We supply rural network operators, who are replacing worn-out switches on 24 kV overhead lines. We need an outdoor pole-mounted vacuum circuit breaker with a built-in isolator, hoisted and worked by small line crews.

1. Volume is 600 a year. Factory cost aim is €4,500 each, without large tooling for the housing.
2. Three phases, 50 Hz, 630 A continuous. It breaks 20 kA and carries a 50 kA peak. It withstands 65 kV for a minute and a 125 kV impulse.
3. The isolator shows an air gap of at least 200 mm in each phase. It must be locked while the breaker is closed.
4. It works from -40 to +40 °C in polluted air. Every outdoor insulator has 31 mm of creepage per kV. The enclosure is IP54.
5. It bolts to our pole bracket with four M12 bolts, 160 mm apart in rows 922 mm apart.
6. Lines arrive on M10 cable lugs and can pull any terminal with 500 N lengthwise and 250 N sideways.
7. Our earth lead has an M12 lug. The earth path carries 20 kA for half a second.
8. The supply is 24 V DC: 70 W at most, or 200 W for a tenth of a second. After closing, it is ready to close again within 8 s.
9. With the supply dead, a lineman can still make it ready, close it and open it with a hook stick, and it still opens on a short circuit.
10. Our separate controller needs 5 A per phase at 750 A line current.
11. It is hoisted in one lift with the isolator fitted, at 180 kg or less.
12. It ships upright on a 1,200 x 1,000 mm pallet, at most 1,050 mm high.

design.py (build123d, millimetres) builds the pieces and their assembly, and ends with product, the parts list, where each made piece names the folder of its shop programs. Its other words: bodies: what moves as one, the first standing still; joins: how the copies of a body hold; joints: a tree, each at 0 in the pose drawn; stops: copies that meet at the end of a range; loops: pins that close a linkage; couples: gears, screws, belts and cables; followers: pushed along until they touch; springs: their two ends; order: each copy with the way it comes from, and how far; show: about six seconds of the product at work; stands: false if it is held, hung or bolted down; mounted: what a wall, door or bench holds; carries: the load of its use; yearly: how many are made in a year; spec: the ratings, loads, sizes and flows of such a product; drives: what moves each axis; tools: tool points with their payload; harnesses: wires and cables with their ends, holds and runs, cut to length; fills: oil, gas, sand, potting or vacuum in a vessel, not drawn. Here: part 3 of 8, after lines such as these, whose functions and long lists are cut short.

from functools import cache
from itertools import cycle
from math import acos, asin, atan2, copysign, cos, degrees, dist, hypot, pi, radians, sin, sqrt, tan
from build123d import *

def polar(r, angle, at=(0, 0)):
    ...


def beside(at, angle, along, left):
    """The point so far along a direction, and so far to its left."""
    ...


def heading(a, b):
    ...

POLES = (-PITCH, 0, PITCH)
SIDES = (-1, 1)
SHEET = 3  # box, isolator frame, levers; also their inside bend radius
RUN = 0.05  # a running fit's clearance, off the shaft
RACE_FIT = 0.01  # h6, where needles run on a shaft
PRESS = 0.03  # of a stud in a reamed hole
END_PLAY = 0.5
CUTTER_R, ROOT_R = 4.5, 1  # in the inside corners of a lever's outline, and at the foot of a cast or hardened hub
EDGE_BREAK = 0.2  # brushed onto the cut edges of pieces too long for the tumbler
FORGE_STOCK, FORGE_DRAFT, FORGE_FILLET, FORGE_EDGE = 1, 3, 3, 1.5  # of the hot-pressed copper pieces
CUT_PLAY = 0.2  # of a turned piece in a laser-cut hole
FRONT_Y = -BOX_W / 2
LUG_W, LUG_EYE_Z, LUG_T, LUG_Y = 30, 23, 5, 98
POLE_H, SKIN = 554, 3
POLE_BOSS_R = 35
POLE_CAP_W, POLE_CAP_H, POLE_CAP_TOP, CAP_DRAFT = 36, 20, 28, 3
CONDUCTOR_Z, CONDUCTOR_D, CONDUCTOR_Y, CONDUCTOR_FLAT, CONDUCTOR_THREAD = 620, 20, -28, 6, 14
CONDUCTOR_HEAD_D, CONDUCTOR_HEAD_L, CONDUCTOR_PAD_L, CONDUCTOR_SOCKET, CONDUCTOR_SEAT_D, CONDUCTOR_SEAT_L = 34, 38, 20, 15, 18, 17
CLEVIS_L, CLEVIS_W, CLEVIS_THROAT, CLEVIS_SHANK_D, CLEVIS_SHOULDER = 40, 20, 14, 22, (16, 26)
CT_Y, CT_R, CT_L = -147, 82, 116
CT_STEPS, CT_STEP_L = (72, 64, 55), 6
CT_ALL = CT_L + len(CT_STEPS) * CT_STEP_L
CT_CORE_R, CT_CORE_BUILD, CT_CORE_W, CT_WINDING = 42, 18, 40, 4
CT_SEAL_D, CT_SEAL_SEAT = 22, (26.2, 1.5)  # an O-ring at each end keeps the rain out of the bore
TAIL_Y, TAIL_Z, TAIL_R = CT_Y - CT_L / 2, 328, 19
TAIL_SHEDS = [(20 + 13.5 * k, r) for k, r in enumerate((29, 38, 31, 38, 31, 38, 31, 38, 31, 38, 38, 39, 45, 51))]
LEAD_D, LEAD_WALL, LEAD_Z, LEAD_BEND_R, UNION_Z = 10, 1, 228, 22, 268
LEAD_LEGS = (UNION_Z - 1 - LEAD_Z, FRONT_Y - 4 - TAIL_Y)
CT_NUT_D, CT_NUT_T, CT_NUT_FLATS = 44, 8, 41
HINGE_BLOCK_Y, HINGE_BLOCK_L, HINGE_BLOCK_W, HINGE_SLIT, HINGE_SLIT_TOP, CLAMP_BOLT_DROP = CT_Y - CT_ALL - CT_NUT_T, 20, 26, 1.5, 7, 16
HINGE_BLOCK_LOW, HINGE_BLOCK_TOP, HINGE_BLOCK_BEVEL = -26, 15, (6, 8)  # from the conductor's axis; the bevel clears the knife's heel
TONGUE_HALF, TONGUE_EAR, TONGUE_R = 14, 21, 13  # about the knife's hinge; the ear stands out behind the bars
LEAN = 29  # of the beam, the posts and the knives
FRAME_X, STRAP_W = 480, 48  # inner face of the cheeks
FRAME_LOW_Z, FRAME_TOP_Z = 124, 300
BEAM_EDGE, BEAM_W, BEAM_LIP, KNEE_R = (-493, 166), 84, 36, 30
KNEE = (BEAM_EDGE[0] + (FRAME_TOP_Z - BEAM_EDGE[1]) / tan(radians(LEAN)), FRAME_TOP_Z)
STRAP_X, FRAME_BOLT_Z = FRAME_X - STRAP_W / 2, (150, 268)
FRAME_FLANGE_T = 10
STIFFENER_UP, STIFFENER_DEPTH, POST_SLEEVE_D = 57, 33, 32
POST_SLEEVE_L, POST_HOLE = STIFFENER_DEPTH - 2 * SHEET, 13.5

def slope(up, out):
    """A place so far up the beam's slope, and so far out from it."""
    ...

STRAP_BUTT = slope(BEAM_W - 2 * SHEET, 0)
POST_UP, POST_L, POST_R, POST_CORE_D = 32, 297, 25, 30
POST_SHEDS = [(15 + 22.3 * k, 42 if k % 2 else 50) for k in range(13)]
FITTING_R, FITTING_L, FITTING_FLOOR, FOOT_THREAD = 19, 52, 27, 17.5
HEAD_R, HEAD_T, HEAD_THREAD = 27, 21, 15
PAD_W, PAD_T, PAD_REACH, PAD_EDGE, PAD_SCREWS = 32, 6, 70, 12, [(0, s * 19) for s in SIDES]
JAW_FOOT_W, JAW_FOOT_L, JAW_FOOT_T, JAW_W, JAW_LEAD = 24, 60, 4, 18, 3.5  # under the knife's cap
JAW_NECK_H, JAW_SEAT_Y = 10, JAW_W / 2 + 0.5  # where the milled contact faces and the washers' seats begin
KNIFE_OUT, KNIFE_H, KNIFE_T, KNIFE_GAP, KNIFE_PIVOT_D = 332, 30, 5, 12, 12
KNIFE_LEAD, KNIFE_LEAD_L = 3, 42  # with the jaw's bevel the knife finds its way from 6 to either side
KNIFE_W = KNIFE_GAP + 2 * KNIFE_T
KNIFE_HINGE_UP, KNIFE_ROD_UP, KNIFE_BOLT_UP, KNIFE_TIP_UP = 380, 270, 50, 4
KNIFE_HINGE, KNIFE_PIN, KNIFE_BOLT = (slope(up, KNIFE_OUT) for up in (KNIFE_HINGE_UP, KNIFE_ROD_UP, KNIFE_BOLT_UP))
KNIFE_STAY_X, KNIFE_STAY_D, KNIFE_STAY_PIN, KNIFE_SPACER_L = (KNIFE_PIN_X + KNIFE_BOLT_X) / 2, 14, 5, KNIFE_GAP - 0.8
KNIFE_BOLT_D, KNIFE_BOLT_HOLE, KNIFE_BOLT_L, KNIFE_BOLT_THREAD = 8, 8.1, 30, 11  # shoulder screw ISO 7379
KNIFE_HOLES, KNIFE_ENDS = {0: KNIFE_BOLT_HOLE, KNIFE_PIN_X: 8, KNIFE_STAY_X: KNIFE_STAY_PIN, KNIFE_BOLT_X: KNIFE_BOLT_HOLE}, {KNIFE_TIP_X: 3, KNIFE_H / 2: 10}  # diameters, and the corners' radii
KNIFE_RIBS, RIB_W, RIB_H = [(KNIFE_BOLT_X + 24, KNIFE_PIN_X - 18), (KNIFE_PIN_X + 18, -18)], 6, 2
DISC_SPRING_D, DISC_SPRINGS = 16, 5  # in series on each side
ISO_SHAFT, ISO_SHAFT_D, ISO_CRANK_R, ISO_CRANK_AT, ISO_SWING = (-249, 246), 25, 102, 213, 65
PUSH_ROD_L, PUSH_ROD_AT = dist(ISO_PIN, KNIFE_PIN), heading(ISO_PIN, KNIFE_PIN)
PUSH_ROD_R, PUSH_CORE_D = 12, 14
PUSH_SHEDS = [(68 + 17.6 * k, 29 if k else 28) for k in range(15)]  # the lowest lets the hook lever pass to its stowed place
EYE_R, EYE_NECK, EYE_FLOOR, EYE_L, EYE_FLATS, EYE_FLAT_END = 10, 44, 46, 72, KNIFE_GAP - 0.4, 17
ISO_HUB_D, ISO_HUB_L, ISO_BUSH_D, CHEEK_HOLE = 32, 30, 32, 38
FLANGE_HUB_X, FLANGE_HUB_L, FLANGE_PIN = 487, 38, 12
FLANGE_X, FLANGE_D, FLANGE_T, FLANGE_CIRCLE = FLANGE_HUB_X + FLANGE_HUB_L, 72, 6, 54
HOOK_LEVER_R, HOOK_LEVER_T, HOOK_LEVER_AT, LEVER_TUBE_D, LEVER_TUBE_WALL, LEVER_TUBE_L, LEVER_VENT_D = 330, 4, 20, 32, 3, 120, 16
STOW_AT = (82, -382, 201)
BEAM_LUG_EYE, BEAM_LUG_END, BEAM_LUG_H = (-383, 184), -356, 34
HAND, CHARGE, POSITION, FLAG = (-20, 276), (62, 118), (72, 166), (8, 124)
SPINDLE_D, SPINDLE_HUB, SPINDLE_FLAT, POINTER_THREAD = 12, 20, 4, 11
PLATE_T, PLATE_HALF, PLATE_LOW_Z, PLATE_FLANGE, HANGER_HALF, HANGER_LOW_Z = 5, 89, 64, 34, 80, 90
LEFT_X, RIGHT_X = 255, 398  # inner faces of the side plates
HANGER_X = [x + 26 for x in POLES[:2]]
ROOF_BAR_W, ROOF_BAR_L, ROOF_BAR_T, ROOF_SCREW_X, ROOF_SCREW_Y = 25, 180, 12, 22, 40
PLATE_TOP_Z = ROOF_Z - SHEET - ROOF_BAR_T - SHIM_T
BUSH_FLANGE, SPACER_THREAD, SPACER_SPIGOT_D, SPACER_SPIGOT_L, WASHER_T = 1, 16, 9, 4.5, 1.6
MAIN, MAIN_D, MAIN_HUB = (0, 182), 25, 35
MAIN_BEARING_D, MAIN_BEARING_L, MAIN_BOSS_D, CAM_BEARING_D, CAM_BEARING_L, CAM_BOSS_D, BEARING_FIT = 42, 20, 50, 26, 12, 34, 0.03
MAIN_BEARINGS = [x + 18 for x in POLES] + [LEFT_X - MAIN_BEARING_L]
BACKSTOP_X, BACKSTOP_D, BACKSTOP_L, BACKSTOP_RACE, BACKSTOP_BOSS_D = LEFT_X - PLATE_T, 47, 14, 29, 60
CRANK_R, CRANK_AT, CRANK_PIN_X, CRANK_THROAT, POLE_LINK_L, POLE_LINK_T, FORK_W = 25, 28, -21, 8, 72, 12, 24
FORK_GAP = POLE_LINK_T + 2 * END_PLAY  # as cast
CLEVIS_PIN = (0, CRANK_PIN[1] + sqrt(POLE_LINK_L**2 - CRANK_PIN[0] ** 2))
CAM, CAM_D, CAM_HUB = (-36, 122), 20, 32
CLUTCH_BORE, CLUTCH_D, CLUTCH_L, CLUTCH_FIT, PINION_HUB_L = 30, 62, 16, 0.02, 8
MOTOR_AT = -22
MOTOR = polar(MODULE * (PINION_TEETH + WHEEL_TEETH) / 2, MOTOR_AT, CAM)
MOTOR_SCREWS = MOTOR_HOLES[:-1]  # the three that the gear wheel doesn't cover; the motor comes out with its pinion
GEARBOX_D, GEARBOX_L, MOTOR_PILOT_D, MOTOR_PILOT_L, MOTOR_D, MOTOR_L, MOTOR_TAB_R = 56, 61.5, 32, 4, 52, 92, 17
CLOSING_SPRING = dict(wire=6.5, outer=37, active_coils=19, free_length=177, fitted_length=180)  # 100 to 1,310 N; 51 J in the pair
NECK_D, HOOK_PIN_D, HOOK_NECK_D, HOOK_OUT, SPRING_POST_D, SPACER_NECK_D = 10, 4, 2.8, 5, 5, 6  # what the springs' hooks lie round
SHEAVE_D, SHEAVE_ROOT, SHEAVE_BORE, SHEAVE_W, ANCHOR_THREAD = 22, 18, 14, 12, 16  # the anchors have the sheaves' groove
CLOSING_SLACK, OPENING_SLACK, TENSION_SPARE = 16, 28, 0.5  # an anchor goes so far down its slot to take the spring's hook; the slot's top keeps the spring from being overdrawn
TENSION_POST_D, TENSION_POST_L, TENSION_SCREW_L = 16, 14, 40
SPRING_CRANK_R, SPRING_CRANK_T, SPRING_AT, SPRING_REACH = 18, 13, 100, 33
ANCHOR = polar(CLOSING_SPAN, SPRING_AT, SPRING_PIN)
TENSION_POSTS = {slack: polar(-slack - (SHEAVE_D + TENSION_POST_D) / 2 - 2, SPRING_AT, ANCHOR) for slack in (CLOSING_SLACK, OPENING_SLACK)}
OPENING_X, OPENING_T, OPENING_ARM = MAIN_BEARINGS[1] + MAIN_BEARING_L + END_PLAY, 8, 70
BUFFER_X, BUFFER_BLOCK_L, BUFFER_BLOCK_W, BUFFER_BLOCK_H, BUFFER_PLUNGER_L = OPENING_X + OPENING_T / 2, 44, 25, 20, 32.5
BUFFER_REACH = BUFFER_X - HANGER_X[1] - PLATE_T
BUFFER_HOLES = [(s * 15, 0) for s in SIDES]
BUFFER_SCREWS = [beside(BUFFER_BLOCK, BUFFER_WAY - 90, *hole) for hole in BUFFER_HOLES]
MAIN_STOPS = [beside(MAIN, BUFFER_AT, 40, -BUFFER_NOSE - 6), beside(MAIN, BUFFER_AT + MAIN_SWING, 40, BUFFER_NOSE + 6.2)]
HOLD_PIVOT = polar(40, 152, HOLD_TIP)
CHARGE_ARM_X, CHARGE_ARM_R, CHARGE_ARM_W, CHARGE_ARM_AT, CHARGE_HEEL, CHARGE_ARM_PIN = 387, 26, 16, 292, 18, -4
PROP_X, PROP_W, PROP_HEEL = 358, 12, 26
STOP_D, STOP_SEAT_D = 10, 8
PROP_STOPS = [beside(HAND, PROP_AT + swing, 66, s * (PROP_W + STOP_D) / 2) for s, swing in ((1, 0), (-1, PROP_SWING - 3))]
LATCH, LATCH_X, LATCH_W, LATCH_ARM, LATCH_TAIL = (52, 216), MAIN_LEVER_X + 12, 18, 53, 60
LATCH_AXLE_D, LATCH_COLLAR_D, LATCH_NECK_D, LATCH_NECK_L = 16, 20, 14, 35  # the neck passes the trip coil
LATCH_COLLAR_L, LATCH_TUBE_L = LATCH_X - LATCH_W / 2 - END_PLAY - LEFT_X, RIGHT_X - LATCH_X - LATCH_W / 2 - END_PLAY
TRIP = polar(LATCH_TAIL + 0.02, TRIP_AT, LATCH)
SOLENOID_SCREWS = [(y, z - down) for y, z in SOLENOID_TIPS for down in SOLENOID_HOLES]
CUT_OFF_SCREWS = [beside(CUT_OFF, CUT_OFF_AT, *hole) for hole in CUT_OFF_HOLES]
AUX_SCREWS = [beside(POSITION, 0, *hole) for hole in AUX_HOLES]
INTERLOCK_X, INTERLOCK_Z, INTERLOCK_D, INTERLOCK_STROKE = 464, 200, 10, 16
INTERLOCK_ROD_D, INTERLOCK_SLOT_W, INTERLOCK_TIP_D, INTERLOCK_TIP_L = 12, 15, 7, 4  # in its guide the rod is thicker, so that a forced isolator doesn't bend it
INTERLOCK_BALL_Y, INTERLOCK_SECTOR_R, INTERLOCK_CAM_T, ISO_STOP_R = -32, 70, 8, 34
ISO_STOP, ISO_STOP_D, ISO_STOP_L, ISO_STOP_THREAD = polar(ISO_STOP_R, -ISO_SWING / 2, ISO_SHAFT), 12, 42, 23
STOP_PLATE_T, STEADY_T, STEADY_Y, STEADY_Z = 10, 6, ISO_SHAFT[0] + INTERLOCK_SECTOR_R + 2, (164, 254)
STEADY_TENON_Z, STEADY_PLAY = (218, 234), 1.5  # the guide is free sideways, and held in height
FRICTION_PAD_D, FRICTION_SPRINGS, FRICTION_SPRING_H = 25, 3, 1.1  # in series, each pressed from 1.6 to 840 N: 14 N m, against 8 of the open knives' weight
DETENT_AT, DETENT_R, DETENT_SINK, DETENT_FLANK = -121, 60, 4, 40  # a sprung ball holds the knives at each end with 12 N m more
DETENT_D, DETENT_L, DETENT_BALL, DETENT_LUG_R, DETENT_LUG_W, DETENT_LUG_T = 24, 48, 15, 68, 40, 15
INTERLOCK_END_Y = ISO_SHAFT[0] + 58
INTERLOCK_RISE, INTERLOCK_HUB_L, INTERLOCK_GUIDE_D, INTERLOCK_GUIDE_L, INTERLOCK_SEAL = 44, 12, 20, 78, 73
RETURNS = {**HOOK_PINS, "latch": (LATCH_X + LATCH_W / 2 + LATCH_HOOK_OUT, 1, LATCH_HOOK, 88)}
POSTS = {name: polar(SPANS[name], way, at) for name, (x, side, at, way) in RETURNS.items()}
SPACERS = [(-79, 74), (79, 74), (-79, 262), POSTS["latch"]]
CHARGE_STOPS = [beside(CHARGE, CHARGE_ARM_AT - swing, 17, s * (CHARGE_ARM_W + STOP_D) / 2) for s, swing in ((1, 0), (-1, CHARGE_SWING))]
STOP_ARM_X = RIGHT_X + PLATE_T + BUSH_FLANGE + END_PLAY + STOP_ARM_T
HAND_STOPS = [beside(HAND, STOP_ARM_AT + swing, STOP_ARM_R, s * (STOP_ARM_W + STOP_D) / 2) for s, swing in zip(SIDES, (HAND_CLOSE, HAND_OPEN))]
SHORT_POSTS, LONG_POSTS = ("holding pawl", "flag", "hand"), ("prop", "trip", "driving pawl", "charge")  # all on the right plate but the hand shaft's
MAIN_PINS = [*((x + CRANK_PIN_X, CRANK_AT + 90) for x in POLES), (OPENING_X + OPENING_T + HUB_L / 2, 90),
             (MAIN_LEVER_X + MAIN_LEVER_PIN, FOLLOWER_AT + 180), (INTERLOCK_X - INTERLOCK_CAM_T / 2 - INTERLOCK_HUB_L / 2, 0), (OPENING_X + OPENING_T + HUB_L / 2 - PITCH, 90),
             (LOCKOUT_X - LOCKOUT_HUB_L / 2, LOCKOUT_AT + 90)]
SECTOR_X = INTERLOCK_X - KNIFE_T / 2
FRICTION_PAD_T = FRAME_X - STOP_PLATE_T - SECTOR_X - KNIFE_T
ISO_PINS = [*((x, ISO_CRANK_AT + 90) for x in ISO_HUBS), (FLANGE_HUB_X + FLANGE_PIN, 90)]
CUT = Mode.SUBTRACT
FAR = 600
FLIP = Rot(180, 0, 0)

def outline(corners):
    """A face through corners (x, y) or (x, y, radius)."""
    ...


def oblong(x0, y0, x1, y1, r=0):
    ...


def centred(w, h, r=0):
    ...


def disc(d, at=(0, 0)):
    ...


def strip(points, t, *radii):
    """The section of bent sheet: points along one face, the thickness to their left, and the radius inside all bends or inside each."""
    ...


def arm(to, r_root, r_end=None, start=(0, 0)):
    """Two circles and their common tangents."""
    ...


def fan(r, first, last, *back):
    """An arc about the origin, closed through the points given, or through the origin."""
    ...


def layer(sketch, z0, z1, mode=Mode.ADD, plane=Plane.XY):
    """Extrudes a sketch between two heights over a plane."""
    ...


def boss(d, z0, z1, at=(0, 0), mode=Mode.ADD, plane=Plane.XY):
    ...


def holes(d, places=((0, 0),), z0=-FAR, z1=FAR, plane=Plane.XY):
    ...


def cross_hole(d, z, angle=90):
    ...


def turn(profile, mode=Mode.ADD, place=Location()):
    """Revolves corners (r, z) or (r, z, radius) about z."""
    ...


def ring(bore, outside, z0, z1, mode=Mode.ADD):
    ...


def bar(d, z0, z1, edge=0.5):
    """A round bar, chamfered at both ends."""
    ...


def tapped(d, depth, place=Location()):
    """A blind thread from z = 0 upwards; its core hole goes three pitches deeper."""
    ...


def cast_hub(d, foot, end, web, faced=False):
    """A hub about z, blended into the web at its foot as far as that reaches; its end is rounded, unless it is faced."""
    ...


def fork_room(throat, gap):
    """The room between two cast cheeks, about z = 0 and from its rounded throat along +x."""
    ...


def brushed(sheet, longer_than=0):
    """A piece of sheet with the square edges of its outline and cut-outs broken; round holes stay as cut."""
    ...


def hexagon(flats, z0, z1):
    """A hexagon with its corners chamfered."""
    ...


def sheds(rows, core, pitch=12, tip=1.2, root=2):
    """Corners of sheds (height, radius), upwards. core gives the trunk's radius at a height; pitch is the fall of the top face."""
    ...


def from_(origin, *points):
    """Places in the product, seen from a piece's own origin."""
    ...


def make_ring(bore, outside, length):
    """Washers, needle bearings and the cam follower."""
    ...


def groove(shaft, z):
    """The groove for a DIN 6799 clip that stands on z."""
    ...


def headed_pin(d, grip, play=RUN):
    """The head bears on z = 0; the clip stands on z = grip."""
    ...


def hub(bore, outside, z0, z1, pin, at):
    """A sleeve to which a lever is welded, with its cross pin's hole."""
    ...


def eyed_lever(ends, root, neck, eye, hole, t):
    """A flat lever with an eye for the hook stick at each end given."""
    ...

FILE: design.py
def clevis_casting(stock=0):
    """Two round-ended ears, and a shank with two flats for a spanner."""
    top, corner, (low, high) = CLEVIS_L + stock, round(hypot(FORK_W, CLEVIS_W) / 2), CLEVIS_SHOULDER
    with BuildPart() as casting:
        layer(arm((0, 2 * top), CLEVIS_W / 2), -FORK_W / 2, FORK_W / 2, plane=Plane.YZ)
        turn([(0, -CLEVIS_W), (corner, -CLEVIS_W), (corner, low), (CLEVIS_SHANK_D / 2, high, 6), (CLEVIS_SHANK_D / 2, top), (0, top)], Mode.INTERSECT)
        add(Rot(0, 90, 0) * fork_room(-CLEVIS_THROAT, FORK_GAP), mode=CUT)
    return casting.part


def make_clevis():
    with BuildPart() as clevis:
        add(clevis_casting())
        holes(10, plane=Plane.YZ)
        holes(12, z0=0)
    return clevis.part


# ---------------------------------------------------------------- current transformer (z along the conductor from its rear face, y up)
TAIL = Pos(0, TAIL_Z - CONDUCTOR_Z, CT_L / 2) * Rot(-90, 0, 0)
TAIL_L = CONDUCTOR_Z - TAIL_Z - CT_CORE_R - CT_CORE_BUILD - CT_WINDING  # up to the winding


def ct_ring(grow, *r):
    inner, outer, half = CT_CORE_R - grow, CT_CORE_R + CT_CORE_BUILD + grow, CT_CORE_W / 2 + grow
    return [(inner, -half, *r), (outer, -half, *r), (outer, half, *r), (inner, half, *r)]


def make_ct_core():
    with BuildPart() as core:
        turn(ct_ring(0))
    return core.part


def make_ct_winding():
    with BuildPart() as winding:
        turn(ct_ring(CT_WINDING, CT_WINDING))
        turn(ct_ring(0), CUT)
        holes(8, z0=CT_CORE_R + 1, plane=Plane((0, 0, 0), z_dir=(*polar(1, -70), 0)))  # between first and last turn the core's earth lead comes out
    return winding.part


@cache
def ct_casting():
    with BuildPart() as casting:
        turn([(0, 0), (POLE_BOSS_R - SKIN, 0), (POLE_BOSS_R - SKIN, SKIN), (CT_R - SKIN, SKIN, 6), (CT_R - SKIN, CT_L - SKIN, 4), (CT_STEPS[0] - SKIN, CT_L - SKIN),
              (CT_STEPS[-1] - 2 * SKIN, CT_ALL - SKIN), (16, CT_ALL - SKIN), (16, CT_ALL), (0, CT_ALL)])
        turn([(0, SKIN), (TAIL_R - 5, SKIN, 2), (TAIL_R - SKIN, TAIL_L), (0, TAIL_L)], place=TAIL)
    return casting.part


def make_ct_body():
    with BuildPart() as body:
        add(ct_casting())
        holes(CONDUCTOR_D + 0.5)
        holes(CT_SEAL_SEAT[0], z1=CT_SEAL_SEAT[1])
        holes(CT_SEAL_SEAT[0], z0=CT_ALL - CT_SEAL_SEAT[1])
        for insert in (make_ct_core(), make_ct_winding()):
            add(Pos(0, 0, CT_L / 2) * insert, mode=CUT)
        holes(LEAD_D, z0=0, z1=TAIL_L + 1, plane=Plane(TAIL))
    return body.part


def make_ct_skin():
    steps = [corner for k, r in enumerate(CT_STEPS) for corner in ((r, CT_L + k * CT_STEP_L), (r, CT_L + (k + 1) * CT_STEP_L, 3))]
    neck = TAIL_SHEDS[-1][0]
    with BuildPart() as skin:
        turn([(0, 0), (CT_R, 0, 9), (CT_R, CT_L, 6), *steps, (0, CT_ALL)])
        turn([(0, 0), (TAIL_R - 2, 0, 4), *sheds(TAIL_SHEDS, lambda z: TAIL_R + 5 * (z > neck), 8, root=1.5), (TAIL_R + 5, TAIL_L), (0, TAIL_L)], place=TAIL)
        add(ct_casting(), mode=CUT)
        holes(LEAD_D, z0=0, z1=2 * SKIN, plane=Plane(TAIL))
    return skin.part


def make_ct_nut():
    with BuildPart() as nut:
        bar(CT_NUT_D, 0, CT_NUT_T, 1)
        holes(CONDUCTOR_D)
        for s in SIDES:
            layer(oblong(-CT_NUT_D, s * CT_NUT_FLATS / 2, CT_NUT_D, s * CT_NUT_D), 0, CT_NUT_T, CUT)
    return nut.part


def make_tail_tube():
    with BuildPart() as tube:
        ring(LEAD_D - 2 * LEAD_WALL, LEAD_D, 0, TAIL_Z + TAIL_L - UNION_Z - 1)
    return tube.part


def make_lead_bend():
    """From the union down and back into the box; the origin is the corner of its two legs."""
    with BuildPart() as tube:
        with BuildLine():
            FilletPolyline((0, 0, LEAD_LEGS[0]), (0, 0, 0), (0, LEAD_LEGS[1], 0), radius=LEAD_BEND_R)
        with BuildSketch(Plane.XY.offset(LEAD_LEGS[0])):
            Circle(LEAD_D / 2)
            Circle(LEAD_D / 2 - LEAD_WALL, mode=CUT)
        sweep()
    return tube.part


def make_lead_union():
    with BuildPart() as union:
        boss(13, -4, 4)
        hexagon(15, -12, -2)
        hexagon(15, 2, 12)
        holes(LEAD_D - 2)
        holes(LEAD_D, z0=1)
        holes(LEAD_D, z1=-1)
    return union.part


def make_lead_gland():
    with BuildPart() as gland:
        bar(16, -9, 8)
        hexagon(20, 0, 5)
        hexagon(18, 7, 18)
        holes(LEAD_D - 2)
        holes(LEAD_D, z0=4)
    return gland.part


# ---------------------------------------------------------------- isolator frame (sketched in y, z from the isolator shaft)


BEAM_TOP = Plane((*from_(ISO_SHAFT, slope(POST_UP, 0))[0], 0), x_dir=(0, 0, 1), z_dir=(*polar(-1, LEAN + 90), 0))  # under the middle post; z points into the beam


def beam_sheet():
    """Its rear lip ends short of the straps, which butt flush on its top."""
    front, between = (BEAM_EDGE, (BEAM_EDGE[0], FRAME_LOW_Z)), FRAME_X - STRAP_W - END_PLAY
    with BuildPart() as beam:
        layer(strip(from_(ISO_SHAFT, STRAP_BUTT, *front), SHEET, SHEET), -FRAME_X, FRAME_X)
        layer(strip(from_(ISO_SHAFT, slope(BEAM_W, -BEAM_LIP), slope(BEAM_W, 0), *front), SHEET, SHEET), -between, between)
        holes(POST_HOLE, [(x, 0) for x in POLES], -1, SHEET + 1, BEAM_TOP)
    return beam.part


def make_beam():
    return brushed(beam_sheet(), longer_than=BEAM_W)  # its ends are welded


def make_beam_lug():
    """On the beam's rear lip. With its isolator the breaker is slung from these two and the roof's rear lugs, between which its centre of gravity lies."""
    top = STOW_AT[2]
    root = slope(BEAM_W, (top - slope(BEAM_W, 0)[1]) / cos(radians(LEAN)))
    corners = [root, slope(BEAM_W, -BEAM_LIP), (BEAM_LUG_EYE[0] - 8, top - BEAM_LUG_H, 10), (BEAM_LUG_END, top - BEAM_LUG_H, 20), (BEAM_LUG_END, top, SHEET)]
    with BuildPart() as lug:
        layer(outline(from_(BEAM_LUG_EYE, *corners)), 0, LUG_T)
        holes(18)
    return lug.part


def make_beam_stiffener():
    """Closes the beam to a box from cheek to cheek, so that the lines' pull on the posts doesn't twist it."""
    front = (SHEET - (STIFFENER_DEPTH - SHEET) * sin(radians(LEAN))) / cos(radians(LEAN))
    corners = from_(ISO_SHAFT, slope(front, -STIFFENER_DEPTH), slope(STIFFENER_UP, -STIFFENER_DEPTH), slope(STIFFENER_UP, -SHEET))
    with BuildPart() as stiffener:
        layer(strip(corners, SHEET, SHEET), -FRAME_X, FRAME_X)
        holes(POST_HOLE, [(x, 0) for x in POLES], plane=BEAM_TOP)
    return stiffener.part


def make_post_sleeve():
    """Stands between beam and stiffener, round a post's bolt."""
    with BuildPart() as sleeve:
        bar(POST_SLEEVE_D, 0, POST_SLEEVE_L)
        holes(POST_HOLE)
    return sleeve.part


def make_strap():
    """The top of a side arm."""
    with BuildPart() as strap:
        layer(strip(from_(ISO_SHAFT, (FRONT_Y, FRAME_TOP_Z), KNEE, STRAP_BUTT), SHEET, KNEE_R - SHEET), -STRAP_W / 2, STRAP_W / 2)
    return strap.part


def make_frame_flange():
    """Welded into the corner of cheek and strap, it takes the lines' pull from a side arm to its two bolts; their wide holes leave it to the interlock's guide to place the frame."""
    with BuildPart() as flange:
        layer(oblong(-STRAP_W / 2, FRAME_LOW_Z, STRAP_W / 2, FRAME_TOP_Z - SHEET), -FRAME_FLANGE_T / 2, FRAME_FLANGE_T / 2)
        holes(13, [(0, z) for z in FRAME_BOLT_Z])
        way_through = arm((STRAP_W, INTERLOCK_Z), INTERLOCK_GUIDE_D / 2 + 4, start=(INTERLOCK_X - STRAP_X, INTERLOCK_Z))
        layer(way_through, -FRAME_FLANGE_T, FRAME_FLANGE_T, CUT)  # for the interlock's guide and its weld
    return flange.part


def cheek_sheet():
    with BuildPart() as cheek:
        layer(outline(from_(ISO_SHAFT, (FRONT_Y, FRAME_LOW_Z), (FRONT_Y, FRAME_TOP_Z), (*KNEE, KNEE_R), (*BEAM_EDGE, 2 * SHEET), (BEAM_EDGE[0], FRAME_LOW_Z))), 0, SHEET)
        holes(CHEEK_HOLE)
    return cheek.part


def make_cheek():
    return brushed(cheek_sheet())


CHEEK_BOSS_D, CHEEK_BOSS_L = 42, FRAME_X - SECTOR_X - KNIFE_T - END_PLAY


def make_cheek_boss():
    """Its spigot centres it in the cheek; both bosses are bored in line after welding, H7 for the bushes."""
    with BuildPart() as cheek_boss:
        bar(CHEEK_HOLE - CUT_PLAY, -SHEET, 1)
        bar(CHEEK_BOSS_D, 0, CHEEK_BOSS_L)
        holes(ISO_BUSH_D)
    return cheek_boss.part


def make_isolator_stop():
    """Stands in the sector's slot; its M12 end carries the friction clamp."""
    with BuildPart() as stop:
        bar(ISO_STOP_D, 0, ISO_STOP_L, 1)
    return stop.part


def make_stop_plate():
    """Welded inside the right cheek, round its boss; it spreads the hook stick's pull on the stop, and its tenon sets the guide steady to shaft and stop."""
    low, high = from_(ISO_SHAFT, *zip((ISO_SHAFT[0], STEADY_Y + STEADY_T), STEADY_TENON_Z))
    with BuildPart() as plate:
        layer(oblong(*low, *high), 0, STOP_PLATE_T)
        layer(outline([(-33, -35, 10), (0, -62, 10), (38, -62, 5), (38, -36, 5), (58, -36, 5), (58, 33, 10), (-33, 33, 32)]), 0, STOP_PLATE_T)  # one corner is left out for the interlock rod
        holes(CHEEK_BOSS_D + CUT_PLAY)
        holes(ISO_STOP_D + CUT_PLAY, from_(ISO_SHAFT, ISO_STOP))
    return plate.part


def make_friction_pad():
    """Two of them squeeze the sector, so that the knives stay where they are put."""
    with BuildPart() as pad:
        bar(FRICTION_PAD_D, 0, FRICTION_PAD_T, 0.3)
        holes(ISO_STOP_D + CUT_PLAY)
    return pad.part


def make_detent_lug():
    """Welded inside the right cheek."""
    with BuildPart() as lug:
        layer(oblong(-DETENT_LUG_W / 2, -DETENT_LUG_W / 2, FRAME_X - INTERLOCK_X, DETENT_LUG_W / 2), 0, DETENT_LUG_T)
        holes(DETENT_D)
    return lug.part


def make_detent():
    """Ball spring plunger M24; its nose is z = 0."""
    with BuildPart() as body:
        bar(DETENT_D, 0, DETENT_L, 1.8)
        holes(DETENT_BALL + 0.1, z1=DETENT_BALL)
        layer(outline([polar(12 / sqrt(3), 60 * k) for k in range(6)]), DETENT_L - 8, DETENT_L, CUT)
    return body.part


def make_detent_ball():
    with BuildPart() as ball:
        Sphere(DETENT_BALL / 2)
    return ball.part


def make_guide_steady():
    """Welded to the right cheek. It sets the frame's height on the interlock's guide, and bears that when the locked isolator is forced."""
    (low, high), nose = STEADY_Z, INTERLOCK_X - 20
    with BuildPart() as steady:
        layer(outline([(FRAME_X, low), (FRAME_X, high), (FRAME_X - 10, high, 5), (nose, INTERLOCK_Z + 15, 10), (nose, low, 10)]), 0, STEADY_T)
        layer(arm((INTERLOCK_X + STEADY_PLAY, INTERLOCK_Z), INTERLOCK_GUIDE_D / 2 + CUT_PLAY, start=(INTERLOCK_X - STEADY_PLAY, INTERLOCK_Z)), 0, STEADY_T, CUT)
        layer(oblong(FRAME_X - STOP_PLATE_T, STEADY_TENON_Z[0] - CUT_PLAY / 2, FRAME_X, STEADY_TENON_Z[1] + CUT_PLAY / 2), 0, STEADY_T, CUT)
    return steady.part


def shaft(d, x0, x1, pin, pins, clips=()):
    """A shaft from x0 to x1 with its cross holes and clip grooves; z = 0 is its left end."""
    with BuildPart() as part:
        bar(d, 0, x1 - x0, 0.8)
        for x, angle in pins:
            cross_hole(pin, x - x0, angle)
        for x in clips:
            groove(SPINDLE_D, x - x0)
    return part.part


def turned_by(angle, pins):
    """Cross pins, seen from a shaft that stands at an angle."""
    return [(x, way - angle) for x, way in pins]


def make_isolator_shaft():
    return shaft(ISO_SHAFT_D - RUN, -FLANGE_HUB_X, FLANGE_X + FLANGE_T, 8, ISO_PINS)


def make_crank_hub():
    return hub(ISO_SHAFT_D, ISO_HUB_D, -ISO_HUB_L / 2, ISO_HUB_L / 2, 8, 0)


def make_crank_arm():
    with BuildPart() as crank:
        layer(arm((ISO_CRANK_R, 0), 21, 10), 0, KNIFE_T)
        holes(ISO_HUB_D + CUT_PLAY)
        holes(8, [(ISO_CRANK_R, 0)])
    return crank.part

def make_interlock_sector():
    """The interlock rod finds a slot only with the knives fully shut or open, and at both ends the detent drops into a notch."""
    low, reach = INTERLOCK_Z - ISO_SHAFT[1], INTERLOCK_END_Y - INTERLOCK_STROKE - ISO_SHAFT[0] - 2
    vee = (DETENT_R - DETENT_SINK + DETENT_BALL / 2 * (1 - 1 / sin(radians(DETENT_FLANK))), 0)
    with BuildPart() as sector:
        layer(fan(INTERLOCK_SECTOR_R, -45, 40, polar(22, 110), (0, 0)), 0, KNIFE_T)
        layer(fan(DETENT_R, DETENT_AT - 10, 0, (0, 0), polar(22, 160)), 0, KNIFE_T)
        boss(46, 0, KNIFE_T)
        holes(ISO_HUB_D + CUT_PLAY)
        for angle in (0, ISO_SWING):
            layer(Rot(0, 0, DETENT_AT + angle) * outline([(*vee, 4), *(polar(20, s * DETENT_FLANK, vee) for s in SIDES)]), 0, KNIFE_T, CUT)
            layer(Rot(0, 0, angle) * oblong(reach, low - INTERLOCK_SLOT_W / 2, 90, low + INTERLOCK_SLOT_W / 2, 1), 0, KNIFE_T, CUT)
        with BuildSketch():
            SlotArc(Edge.make_three_point_arc(*(polar(ISO_STOP_R, a * ISO_SWING / 2) for a in (-1, 0, 1))), ISO_STOP_D + CUT_PLAY)
            SlotArc(Edge.make_three_point_arc(*(polar(ISO_STOP_R, a * (ISO_SWING / 2 - 2)) for a in (-1, 0, 1))), ISO_STOP_D + 1.2)  # clear of the stop between its ends
        extrude(amount=KNIFE_T, mode=CUT)
    return sector.part


def make_flange_hub():
    return hub(ISO_SHAFT_D, ISO_HUB_D, 0, FLANGE_HUB_L, 8, FLANGE_PIN)


def make_lever_flange():
    """Eight holes let the hook lever be set in steps of 45 degrees; a second one is welded to the lever's tube."""
    with BuildPart() as flange:
        ring(ISO_SHAFT_D + CUT_PLAY, FLANGE_D, 0, FLANGE_T)
        holes(6.6, [polar(FLANGE_CIRCLE / 2, 45 * k) for k in range(8)])
    return flange.part


def make_lever_tube():
    return make_ring(LEVER_TUBE_D - 2 * LEVER_TUBE_WALL, LEVER_TUBE_D, LEVER_TUBE_L)


def hook_lever_sheet():
    with BuildPart() as lever:
        add(eyed_lever((-HOOK_LEVER_R, HOOK_LEVER_R), 32, 11, 40, 26, HOOK_LEVER_T))
        holes(LEVER_VENT_D)  # vents and drains its tube
    return lever.part


def make_hook_lever():
    with BuildPart() as lever:
        add(brushed(hook_lever_sheet()))
        chamfer([edge for edge in lever.edges() if edge.is_closed and edge.radius > LEVER_VENT_D / 2], EDGE_BREAK)  # the eyes
    return lever.part


# ---------------------------------------------------------------- isolator: insulators and current path


def socket_for(core, floor, mouth):
    """The blind bore, with its lead-in, that is crimped on a glass-epoxy rod."""
    turn([(0, floor), (core / 2, floor), (core / 2, mouth - 0.5), (core / 2 + 0.5, mouth), (0, mouth)], CUT)


def fitting():
    with BuildPart() as part:
        turn([(0, 0), (FITTING_R, 0, 1), (FITTING_R, FITTING_L, 2), (0, FITTING_L)])
        socket_for(POST_CORE_D, FITTING_FLOOR, FITTING_L)
    return part.part


def make_post_foot():
    with BuildPart() as part:
        add(fitting())
        tapped(12, FOOT_THREAD)
    return part.part


HEAD_PROFILE = [(0, 0), (HEAD_R, 0, 1), (HEAD_R, HEAD_T, 3), (0, HEAD_T)]


def make_post_head():
    with BuildPart() as part:
        add(fitting())
        turn(HEAD_PROFILE)
        for at in PAD_SCREWS:
            tapped(8, HEAD_THREAD, Pos(*at))
    return part.part


def make_post_core():
    with BuildPart() as core:
        boss(POST_CORE_D, 0, POST_L - 2 * FITTING_FLOOR)
    return core.part


def sheath(length, bare, fitting_r, fitting_l, core_r, r, rows, pitch):
    """Silicone sheds over a rod and its two crimped fittings, which stay bare at their ends."""
    with BuildPart() as skin:
        turn([(fitting_r, bare), (r, bare, 1), *sheds(rows, lambda z: r, pitch, root=1.5), (r, length - bare, 1), (fitting_r, length - bare),
              (fitting_r, length - fitting_l, 2), (core_r, length - fitting_l), (core_r, fitting_l), (fitting_r, fitting_l, 2)])
    return skin.part


def make_post_skin():
    """The top shed covers the head up to the face that carries the pad."""
    (*rows, (z, r)), under = POST_SHEDS, POST_L - HEAD_T - SKIN
    with BuildPart() as skin:
        add(sheath(POST_L, 8, FITTING_R, FITTING_L, POST_CORE_D / 2, POST_R, rows, 12))
        turn([(FITTING_R, under), (HEAD_R + SKIN, under, 4), (HEAD_R + SKIN, z - 1.5, 1.5), (r, z - 1.5, 1.3), (r, z + 1.5, 1.3), (HEAD_R, POST_L - 2), (FITTING_R, POST_L - 2)])
        turn(HEAD_PROFILE, CUT, Pos(0, 0, POST_L) * FLIP)
    return skin.part


def make_push_rod_skin():
    return sheath(PUSH_ROD_L, EYE_NECK, EYE_R, EYE_L, PUSH_CORE_D / 2, PUSH_ROD_R, PUSH_SHEDS, 12)


def make_push_rod_core():
    with BuildPart() as core:
        boss(PUSH_CORE_D, 0, PUSH_ROD_L - 2 * EYE_FLOOR)
    return core.part


def make_rod_eye():
    with BuildPart() as eye:
        turn([(0, -9), (8.5, -9, 4), (8.5, 9), (5, 17), (5, 26), (EYE_R, 40), (EYE_R, EYE_L, 2), (0, EYE_L)])
        for s in SIDES:
            layer(oblong(s * EYE_FLATS / 2, -EYE_R, s * EYE_R, EYE_R), -9, EYE_FLAT_END, CUT)
        holes(8, plane=Plane.YZ)
        socket_for(PUSH_CORE_D, EYE_FLOOR, EYE_L)
    return eye.part


def make_rod_pin():
    return headed_pin(8, KNIFE_W + 0.2)


def make_line_pad():
    """Sits on the post; -y points down the slope."""
    with BuildPart() as pad:
        layer(oblong(-PAD_W / 2, -PAD_REACH, PAD_W / 2, JAW_FOOT_L / 2, 2), 0, PAD_T)
        holes(9, PAD_SCREWS)
        holes(10.5, [(0, PAD_EDGE - PAD_REACH)])  # for a cable lug M10
    return pad.part


JAW_H = KNIFE_OUT + KNIFE_H / 2 - POST_L - PAD_T - 1


def jaw_forging():
    """It lies flat in the dies, which part on x = 0."""
    over, face = FORGE_STOCK + JAW_FOOT_W / 2 * tan(radians(FORGE_DRAFT)), KNIFE_GAP / 2 + FORGE_STOCK
    with BuildPart() as forging:
        extrude(Plane.YZ * oblong(-JAW_W / 2, -FORGE_STOCK, JAW_W / 2, JAW_H, FORGE_FILLET), face, both=True, taper=FORGE_DRAFT)
        fillet(forging.faces().filter_by(Axis.X).edges(), FORGE_EDGE)
        extrude(Plane.YZ * oblong(-JAW_FOOT_L / 2, -over, JAW_FOOT_L / 2, JAW_FOOT_T + over, FORGE_EDGE), JAW_FOOT_W / 2, both=True, taper=FORGE_DRAFT)
        fillet([edge for edge in forging.edges(Select.NEW) if abs(edge.center().Y) < JAW_SEAT_Y and edge.center().Z > JAW_FOOT_T], FORGE_FILLET)
    return forging.part


def make_jaw():
    """The fixed tongue that the knife's bars squeeze, bevelled to lead them on; the pad's screws clamp its foot."""
    half, bevel = KNIFE_GAP / 2, JAW_LEAD / tan(radians(30))
    flank = [(JAW_FOOT_W, JAW_NECK_H), (half, JAW_NECK_H, ROOT_R), (half, JAW_H - bevel), (half - JAW_LEAD, JAW_H), (JAW_FOOT_W, JAW_H)]
    with BuildPart() as jaw:
        add(jaw_forging())
        layer(centred(FAR, FAR), -FAR, 0, CUT)
        for s in SIDES:
            layer(outline([(s * x, *rest) for x, *rest in flank]), -JAW_W, JAW_W, CUT, Plane.XZ)
            layer(oblong(-FAR, s * JAW_SEAT_Y, FAR, s * FAR), JAW_FOOT_T, FAR, CUT)
        holes(9, PAD_SCREWS)
    return jaw.part


def rib(start, end, z, mode):
    """A pressed rib on the face z: its flat top runs from start to end, and its walls lean 45 degrees."""
    foot, top = (arm((end - RIB_W / 2, 0), RIB_W / 2 + grow, start=(start + RIB_W / 2, 0)) for grow in (RIB_H, 0))
    loft([Pos(0, 0, z) * foot, Pos(0, 0, z + RIB_H) * top], ruled=True, mode=mode)


def knife_bar_sheet():
    """From the hinge along -x, with the contact face on z = 0; two ribs stiffen it against the pull of a fault current, and bevels lead its tip onto the jaw."""
    (tip, tip_r), (heel, heel_r) = KNIFE_ENDS.items()
    cone = KNIFE_LEAD + 1
    with BuildPart() as knife:
        layer(outline([(tip, -KNIFE_H / 2, tip_r), (heel, -KNIFE_H / 2, heel_r), (heel, KNIFE_H / 2, heel_r), (tip, KNIFE_H / 2, tip_r)]), 0, KNIFE_T)
        for ends in KNIFE_RIBS:
            rib(*ends, KNIFE_T, Mode.ADD)
            rib(*ends, 0, CUT)
        for y in (s * (KNIFE_H / 2 + 1) for s in SIDES):  # each bevel runs out in the cutter's cone
            layer(outline([(y - cone, 0), (y + cone, 0), (y, cone)]), tip, tip + KNIFE_LEAD_L, CUT, Plane.YZ)
            turn([(0, 0), (cone, 0), (0, cone)], CUT, Pos(tip + KNIFE_LEAD_L, y))
        for x, d in KNIFE_HOLES.items():
            holes(d, [(x, 0)])
    return knife.part


def make_knife_bar():
    return brushed(knife_bar_sheet())


def make_knife_spacer():
    """At the hinge it is the knife's pivot; at the tip it keeps the bars apart while the knife is open."""
    with BuildPart() as spacer:
        bar(KNIFE_PIVOT_D - RUN, 0, KNIFE_SPACER_L, 0.3)
        holes(KNIFE_BOLT_HOLE)
    return spacer.part


def make_knife_stay():
    """Halves the span over which a fault current draws the two bars together."""
    with BuildPart() as stay:
        bar(KNIFE_STAY_PIN - 0.1, -KNIFE_W / 2, KNIFE_W / 2, 0.3)
        boss(KNIFE_STAY_D, -EYE_FLATS / 2, EYE_FLATS / 2)
    return stay.part


KNIFE_TIP, KNIFE_CAP_RIM, KNIFE_CAP_TOP, KNIFE_CAP_NOTCH, KNIFE_CAP_NECK = KNIFE_TIP_UP - KNIFE_BOLT_UP, 1 - KNIFE_H / 2, KNIFE_H / 2 + 4, 4, 13
KNIFE_CAP_MOUTH = [(12 - y * tan(radians(CAP_DRAFT)), y) for y in (KNIFE_CAP_RIM, KNIFE_CAP_TOP)]


def keyhole():
    """In the knife cap's cheeks: it grips a stack of disc springs, and opens towards the mouth."""
    return disc(DISC_SPRING_D) + oblong(0, -KNIFE_CAP_NECK / 2, DISC_SPRING_D, KNIFE_CAP_NECK / 2)


def make_knife_cap():
    """A hood about the tip bolt, pushed on from the knife's tip once that bolt is tight."""
    with BuildPart() as cap:
        layer(outline([(KNIFE_TIP - 3, KNIFE_CAP_RIM), *KNIFE_CAP_MOUTH, (KNIFE_TIP - 3, KNIFE_CAP_TOP)]), -16, 16)
        fillet(cap.edges(), 2)
        layer(oblong(KNIFE_TIP, -KNIFE_H, 20, KNIFE_H / 2), -KNIFE_W / 2, KNIFE_W / 2, CUT)
        layer(oblong(KNIFE_CAP_NOTCH, 0, 20, KNIFE_H), -KNIFE_GAP / 2, KNIFE_GAP / 2, CUT)
        layer(keyhole(), -KNIFE_W, KNIFE_W, CUT)
    return cap.part


(TONGUE_PIVOT,) = from_((HINGE_BLOCK_Y, CONDUCTOR_Z), KNIFE_HINGE)
TONGUE_SHOULDER = [(-HINGE_BLOCK_L, HINGE_BLOCK_TOP - HINGE_BLOCK_BEVEL[1]), (HINGE_BLOCK_BEVEL[0] - HINGE_BLOCK_L, HINGE_BLOCK_TOP)]


def on_shoulder(along, out=0):
    """A place along the hinge block's bevel, and so far out from it towards the knife."""
    return beside(TONGUE_SHOULDER[0], heading(*TONGUE_SHOULDER), along, out)


def hinge_block_forging():
    """The dies part on z = 0, and press the tongue thinner than the clamp."""
    half, face = HINGE_BLOCK_W / 2 + FORGE_STOCK, KNIFE_GAP / 2 + FORGE_STOCK
    crown = [(*beside(TONGUE_PIVOT, LEAN, along, s * TONGUE_HALF), TONGUE_R) for along, s in ((TONGUE_EAR, 1), (-TONGUE_HALF, 1), (-TONGUE_HALF, -1))]
    shape = outline([(0, HINGE_BLOCK_LOW, FORGE_FILLET), (0, TONGUE_PIVOT[1], TONGUE_R), *crown, (-HINGE_BLOCK_L, 0, 6.5), (-HINGE_BLOCK_L, HINGE_BLOCK_LOW, FORGE_FILLET)])
    knee = on_shoulder(dist(*TONGUE_SHOULDER), FORGE_STOCK)
    with BuildPart() as relief:
        extrude(Pos(0, 0, face) * outline([on_shoulder(-60, FORGE_STOCK), (*knee, FORGE_FILLET), (20, knee[1]), (20, 60), (-60, 60)]), half, taper=-FORGE_DRAFT)
        fillet(relief.edges().group_by(Axis.Z)[0], FORGE_FILLET)
    with BuildPart() as forging:
        extrude(shape, half, taper=FORGE_DRAFT)
        fillet(forging.edges().group_by(Axis.Z)[-1], FORGE_EDGE + 0.5)
        add(relief.part, mode=CUT)
        mirror(about=Plane.XY)
    return forging.part


def make_hinge_block():
    """A slit clamp on the conductor's end, with the tongue on which the knife turns; sketched in y, z."""
    beyond = outline([on_shoulder(-60), on_shoulder(60), on_shoulder(60, 60), on_shoulder(-60, 60)])
    with BuildPart() as block:
        add(hinge_block_forging())
        layer(centred(FAR, FAR), -HINGE_BLOCK_W / 2, HINGE_BLOCK_W / 2, Mode.INTERSECT)
        for s in SIDES:
            layer(beyond, s * KNIFE_GAP / 2, s * HINGE_BLOCK_W, CUT)
        holes(CONDUCTOR_SEAT_D, z0=-CONDUCTOR_SEAT_L - 1, z1=1, plane=Plane.YZ)
        layer(oblong(-FAR, -FAR, FAR, HINGE_SLIT_TOP), -HINGE_SLIT / 2, HINGE_SLIT / 2, CUT)
        holes(KNIFE_PIVOT_D, [TONGUE_PIVOT])
        holes(8.5, [(-HINGE_BLOCK_L / 2, -CLAMP_BOLT_DROP)])
    return block.part


# ---------------------------------------------------------------- mechanism frame (sketched in y, z from the main shaft)


def hung_plate(half, low_z, side, slack):
    """A plate from z = 0 towards the given side, its top edge folded that way to bolt under a roof bar."""
    top, across = PLATE_TOP_Z - MAIN[1], Plane.YZ
    with BuildPart() as plate:
        layer(strip([(low_z - MAIN[1], 0), (top, 0), (top, side * PLATE_FLANGE)][::side], PLATE_T, PLATE_T), -half, half, plane=across)
        holes(9, [(s * ROOF_SCREW_Y, side * ROOF_SCREW_X) for s in SIDES], plane=Plane.XZ)
        holes(MAIN_BOSS_D + CUT_PLAY)
        low, high = from_(MAIN, *(polar(along, SPRING_AT, ANCHOR) for along in (-slack, TENSION_SPARE)))
        layer(arm(high, 5.25, start=low), -PLATE_T, PLATE_T, CUT)  # for the anchor's bolt
        holes(STOP_D, from_(MAIN, TENSION_POSTS[slack]))
    return plate.part


def side_plate(side, cam_boss):
    with BuildPart() as plate:
        add(hung_plate(PLATE_HALF, PLATE_LOW_Z, side, CLOSING_SLACK))
        holes(cam_boss + CUT_PLAY, from_(MAIN, CAM))
        holes(14, from_(MAIN, HAND, TRIP, CHARGE, POSITION))
        holes(SPACER_SPIGOT_D, from_(MAIN, *SPACERS, LATCH))
    return plate.part


def make_left_plate():
    with BuildPart() as plate:
        add(side_plate(-1, BACKSTOP_BOSS_D))
        holes(MOTOR_PILOT_D + CUT_PLAY, from_(MAIN, MOTOR))
        holes(5.5, from_(MAIN, *(beside(MOTOR, MOTOR_AT, *at) for at in MOTOR_SCREWS)))
        holes(4.5, from_(MAIN, *SOLENOID_SCREWS, *AUX_SCREWS))
        holes(SPRING_POST_D, from_(MAIN, POSTS["hand"]))
    return plate.part


def make_right_plate():
    with BuildPart() as plate:
        add(side_plate(1, CAM_BOSS_D))
        holes(14, from_(MAIN, FLAG))
        holes(STOP_SEAT_D, from_(MAIN, *PROP_STOPS))
        holes(STOP_D, from_(MAIN, HOLD_PIVOT, *CHARGE_STOPS, *HAND_STOPS))
        holes(16, from_(MAIN, CLEVIS_PIN))  # way in for the link's pin
        holes(SPRING_POST_D, from_(MAIN, *(POSTS[name] for name in (*SHORT_POSTS[:-1], *LONG_POSTS))))
        holes(3, from_(MAIN, *CUT_OFF_SCREWS))
    return plate.part


def make_hanger():
    with BuildPart() as hanger:
        add(hung_plate(HANGER_HALF, HANGER_LOW_Z, 1, OPENING_SLACK))
        layer(outline([(-HANGER_HALF, 45), (-HANGER_HALF, HANGER_LOW_Z - MAIN[1]), (5, HANGER_LOW_Z - MAIN[1])]), 0, PLATE_T, CUT)
        layer(oblong(-45, 46, 60, 100, 12), 0, PLATE_T, CUT)  # way in for the link's pin
        holes(6.6, from_(MAIN, *BUFFER_SCREWS))
        holes(STOP_D, from_(MAIN, *MAIN_STOPS))
    return hanger.part


def make_main_boss():
    with BuildPart() as part:
        bar(MAIN_BOSS_D, 0, MAIN_BEARING_L)
        holes(MAIN_BEARING_D - BEARING_FIT)  # N7 for the RPNA25/42, which aligns itself with the shaft
    return part.part


def make_cam_boss():
    with BuildPart() as part:
        bar(CAM_BOSS_D, 0, CAM_BEARING_L)
        holes(CAM_BEARING_D - BEARING_FIT)  # N6 for the HK2012
    return part.part


def make_backstop_boss():
    with BuildPart() as part:
        bar(BACKSTOP_BOSS_D, 0, BACKSTOP_L)
        holes(BACKSTOP_D - BEARING_FIT)  # N6 for the CSK20 P
    return part.part


def hook_pin(seat_d, seat_l, z):
    """A pin that stands on z = 0 with its seat below, and has a neck at z for a main spring's hook."""
    turn([(0, -seat_l), (seat_d / 2 - 0.5, -seat_l), (seat_d / 2, 0.5 - seat_l), (seat_d / 2, 0), (8, 0), (8, z - 12), (NECK_D / 2, z - 4),
          (NECK_D / 2, z + 3), (7.5, z + 5.5), (7.5, z + 6.5), (7, z + 7), (0, z + 7)])


def hook_groove(z):
    """In a sheave or an anchor, for the hook of a main spring."""
    half, depth = CLOSING_SPRING["wire"] / 2, (SHEAVE_D - SHEAVE_ROOT) / 2
    turn([(SHEAVE_D / 2, z - half - depth), (SHEAVE_D / 2, z + half + depth), (SHEAVE_ROOT / 2, z + half), (SHEAVE_ROOT / 2, z - half)], CUT)


def make_spring_anchor():
    """The tension screw pushes it up its slot, and then its bolt clamps it to the plate."""
    with BuildPart() as anchor:
        bar(SHEAVE_D, 0, SPRING_REACH + 7)
        hook_groove(SPRING_REACH)
        tapped(10, ANCHOR_THREAD)
    return anchor.part


def shouldered(d, length, seat_d, necks=(), fit=PRESS):
    """A post that goes into a plate as far as its shoulder at z = 0; each neck keeps the hook of a return spring."""
    with BuildPart() as post:
        bar(seat_d + fit, -PLATE_T, 1, 0.3)
        turn([(0, 0), (d / 2, 0), (d / 2, length - 0.3), (d / 2 - 0.3, length), (0, length)])
        for z in necks:
            ring(SPRING_POST_D, 2 * d, z - 0.75, z + 0.75, CUT)
    return post.part


def make_tension_post():
    with BuildPart() as post:
        add(shouldered(TENSION_POST_D, TENSION_POST_L, STOP_D, fit=0))
        cross_hole(8, TENSION_POST_L / 2, 0)
    return post.part


def spring_post(names):
    necks = [min(abs(RETURNS[name][0] - face) for face in (LEFT_X, RIGHT_X)) for name in names]
    return shouldered(SPRING_POST_D + 1, max(necks) + 3, SPRING_POST_D, necks)


def make_short_post():
    return spring_post(SHORT_POSTS)


def make_long_post():
    return spring_post(LONG_POSTS)


def lever_stop(length):
    """Takes the hook stick's full pull: it fits a reamed hole, and is welded behind the plate."""
    with BuildPart() as stop:
        bar(STOP_D, -PLATE_T, length, 1)
    return stop.part


def make_charging_stop():
    return lever_stop(RIGHT_X - CHARGE_ARM_X)


def make_hand_stop():
    return lever_stop(STOP_ARM_X - RIGHT_X - PLATE_T)


def make_prop_stop():
    """Its tail is the post for the closing pawl's spring."""
    with BuildPart() as stop:
        add(shouldered(STOP_D, RIGHT_X - PROP_X, STOP_SEAT_D))
        add(spring_post(["closing pawl"]))
    return stop.part


def make_main_stop():
    return shouldered(12, OPENING_X + OPENING_T + 1 - HANGER_X[1] - PLATE_T, STOP_D, fit=0)


def make_spacer(d=SPINDLE_D):
    """Its spigots fit reamed holes, and so place the plates and the latch."""
    length = RIGHT_X - LEFT_X
    with BuildPart() as spacer:
        boss(d, 0, length)
        bar(SPACER_SPIGOT_D - CLUTCH_FIT, -SPACER_SPIGOT_L, length + SPACER_SPIGOT_L, 0.3)
        for end in (Pos(0, 0, -SPACER_SPIGOT_L), Pos(0, 0, length + SPACER_SPIGOT_L) * FLIP):
            tapped(6, SPACER_THREAD, end)
    return spacer.part


def make_necked_spacer():
    """The latch's return spring hooks round its neck."""
    neck = RETURNS["latch"][0] - LEFT_X
    with BuildPart() as spacer:
        add(make_spacer())
        ring(SPACER_NECK_D, 2 * SPINDLE_D, neck - 6, neck + 6, CUT)
    return spacer.part


def make_latch_axle(stock=0):
    """Bears the closed breaker's 1,500 N at 125 MPa. It has no grooves: the latch runs between its collar and a distance tube."""
    neck, collar, journal, length = LATCH_NECK_D / 2, LATCH_COLLAR_D / 2, (LATCH_AXLE_D - RUN) / 2 + stock, RIGHT_X - LEFT_X
    with BuildPart() as axle:
        add(make_spacer(LATCH_NECK_D))
        turn([(neck - 1, 0), (neck, 0), (neck, LATCH_NECK_L, 6), (collar, LATCH_NECK_L + 6), (collar, LATCH_COLLAR_L), (journal, LATCH_COLLAR_L, END_PLAY),
              (journal, length - 0.5), (journal - 0.5, length), (neck - 1, length)])
    return axle.part


def make_latch_tube():
    return make_ring(LATCH_AXLE_D + 1, LATCH_COLLAR_D, LATCH_TUBE_L)


def make_buffer_block():
    """From the hanger's face along z; M14 x 1.5 for the buffer."""
    with BuildPart() as block:
        layer(centred(BUFFER_BLOCK_L, BUFFER_BLOCK_H), 0, BUFFER_BLOCK_W)
        holes(14, [(0, BUFFER_REACH)], plane=Plane.XZ)
        holes(6, BUFFER_HOLES)
    return block.part


# ---------------------------------------------------------------- main shaft
MAIN_X = POLES[0] - 32


def make_main_shaft():
    return shaft(MAIN_D - RACE_FIT, MAIN_X, INTERLOCK_X + INTERLOCK_CAM_T / 2, 8, MAIN_PINS)


POLE_CRANK_ENDS = (CRANK_PIN_X - 9, MAIN_BEARINGS[1] - END_PLAY)


def pole_crank_casting(stock=0):
    web = arm((CRANK_R, 0), MAIN_HUB / 2, 11)
    with BuildPart() as casting:
        layer(web, -FORK_W / 2, FORK_W / 2)
        for s, end in zip(SIDES, POLE_CRANK_ENDS):
            cast_hub(MAIN_HUB, s * FORK_W / 2, end + s * stock, web, faced=True)
        add(fork_room(CRANK_THROAT, FORK_GAP), mode=CUT)
        holes(MAIN_D - 2 * stock)
    return casting.part


def make_pole_crank():
    """With its link a toggle, 14 degrees short of straight when the breaker is closed."""
    with BuildPart() as crank:
        add(pole_crank_casting())
        holes(10, [(CRANK_R, 0)])
        cross_hole(8, CRANK_PIN_X)
    return crank.part


def link(length, r, hole, t):
    with BuildPart() as part:
        layer(arm((length, 0), r), 0, t)
        holes(hole, [(0, 0), (length, 0)])
    return part.part


def make_pole_link():
    return link(POLE_LINK_L, 10, 10, POLE_LINK_T)


def make_link_pin():
    return headed_pin(10, FORK_W + END_PLAY)
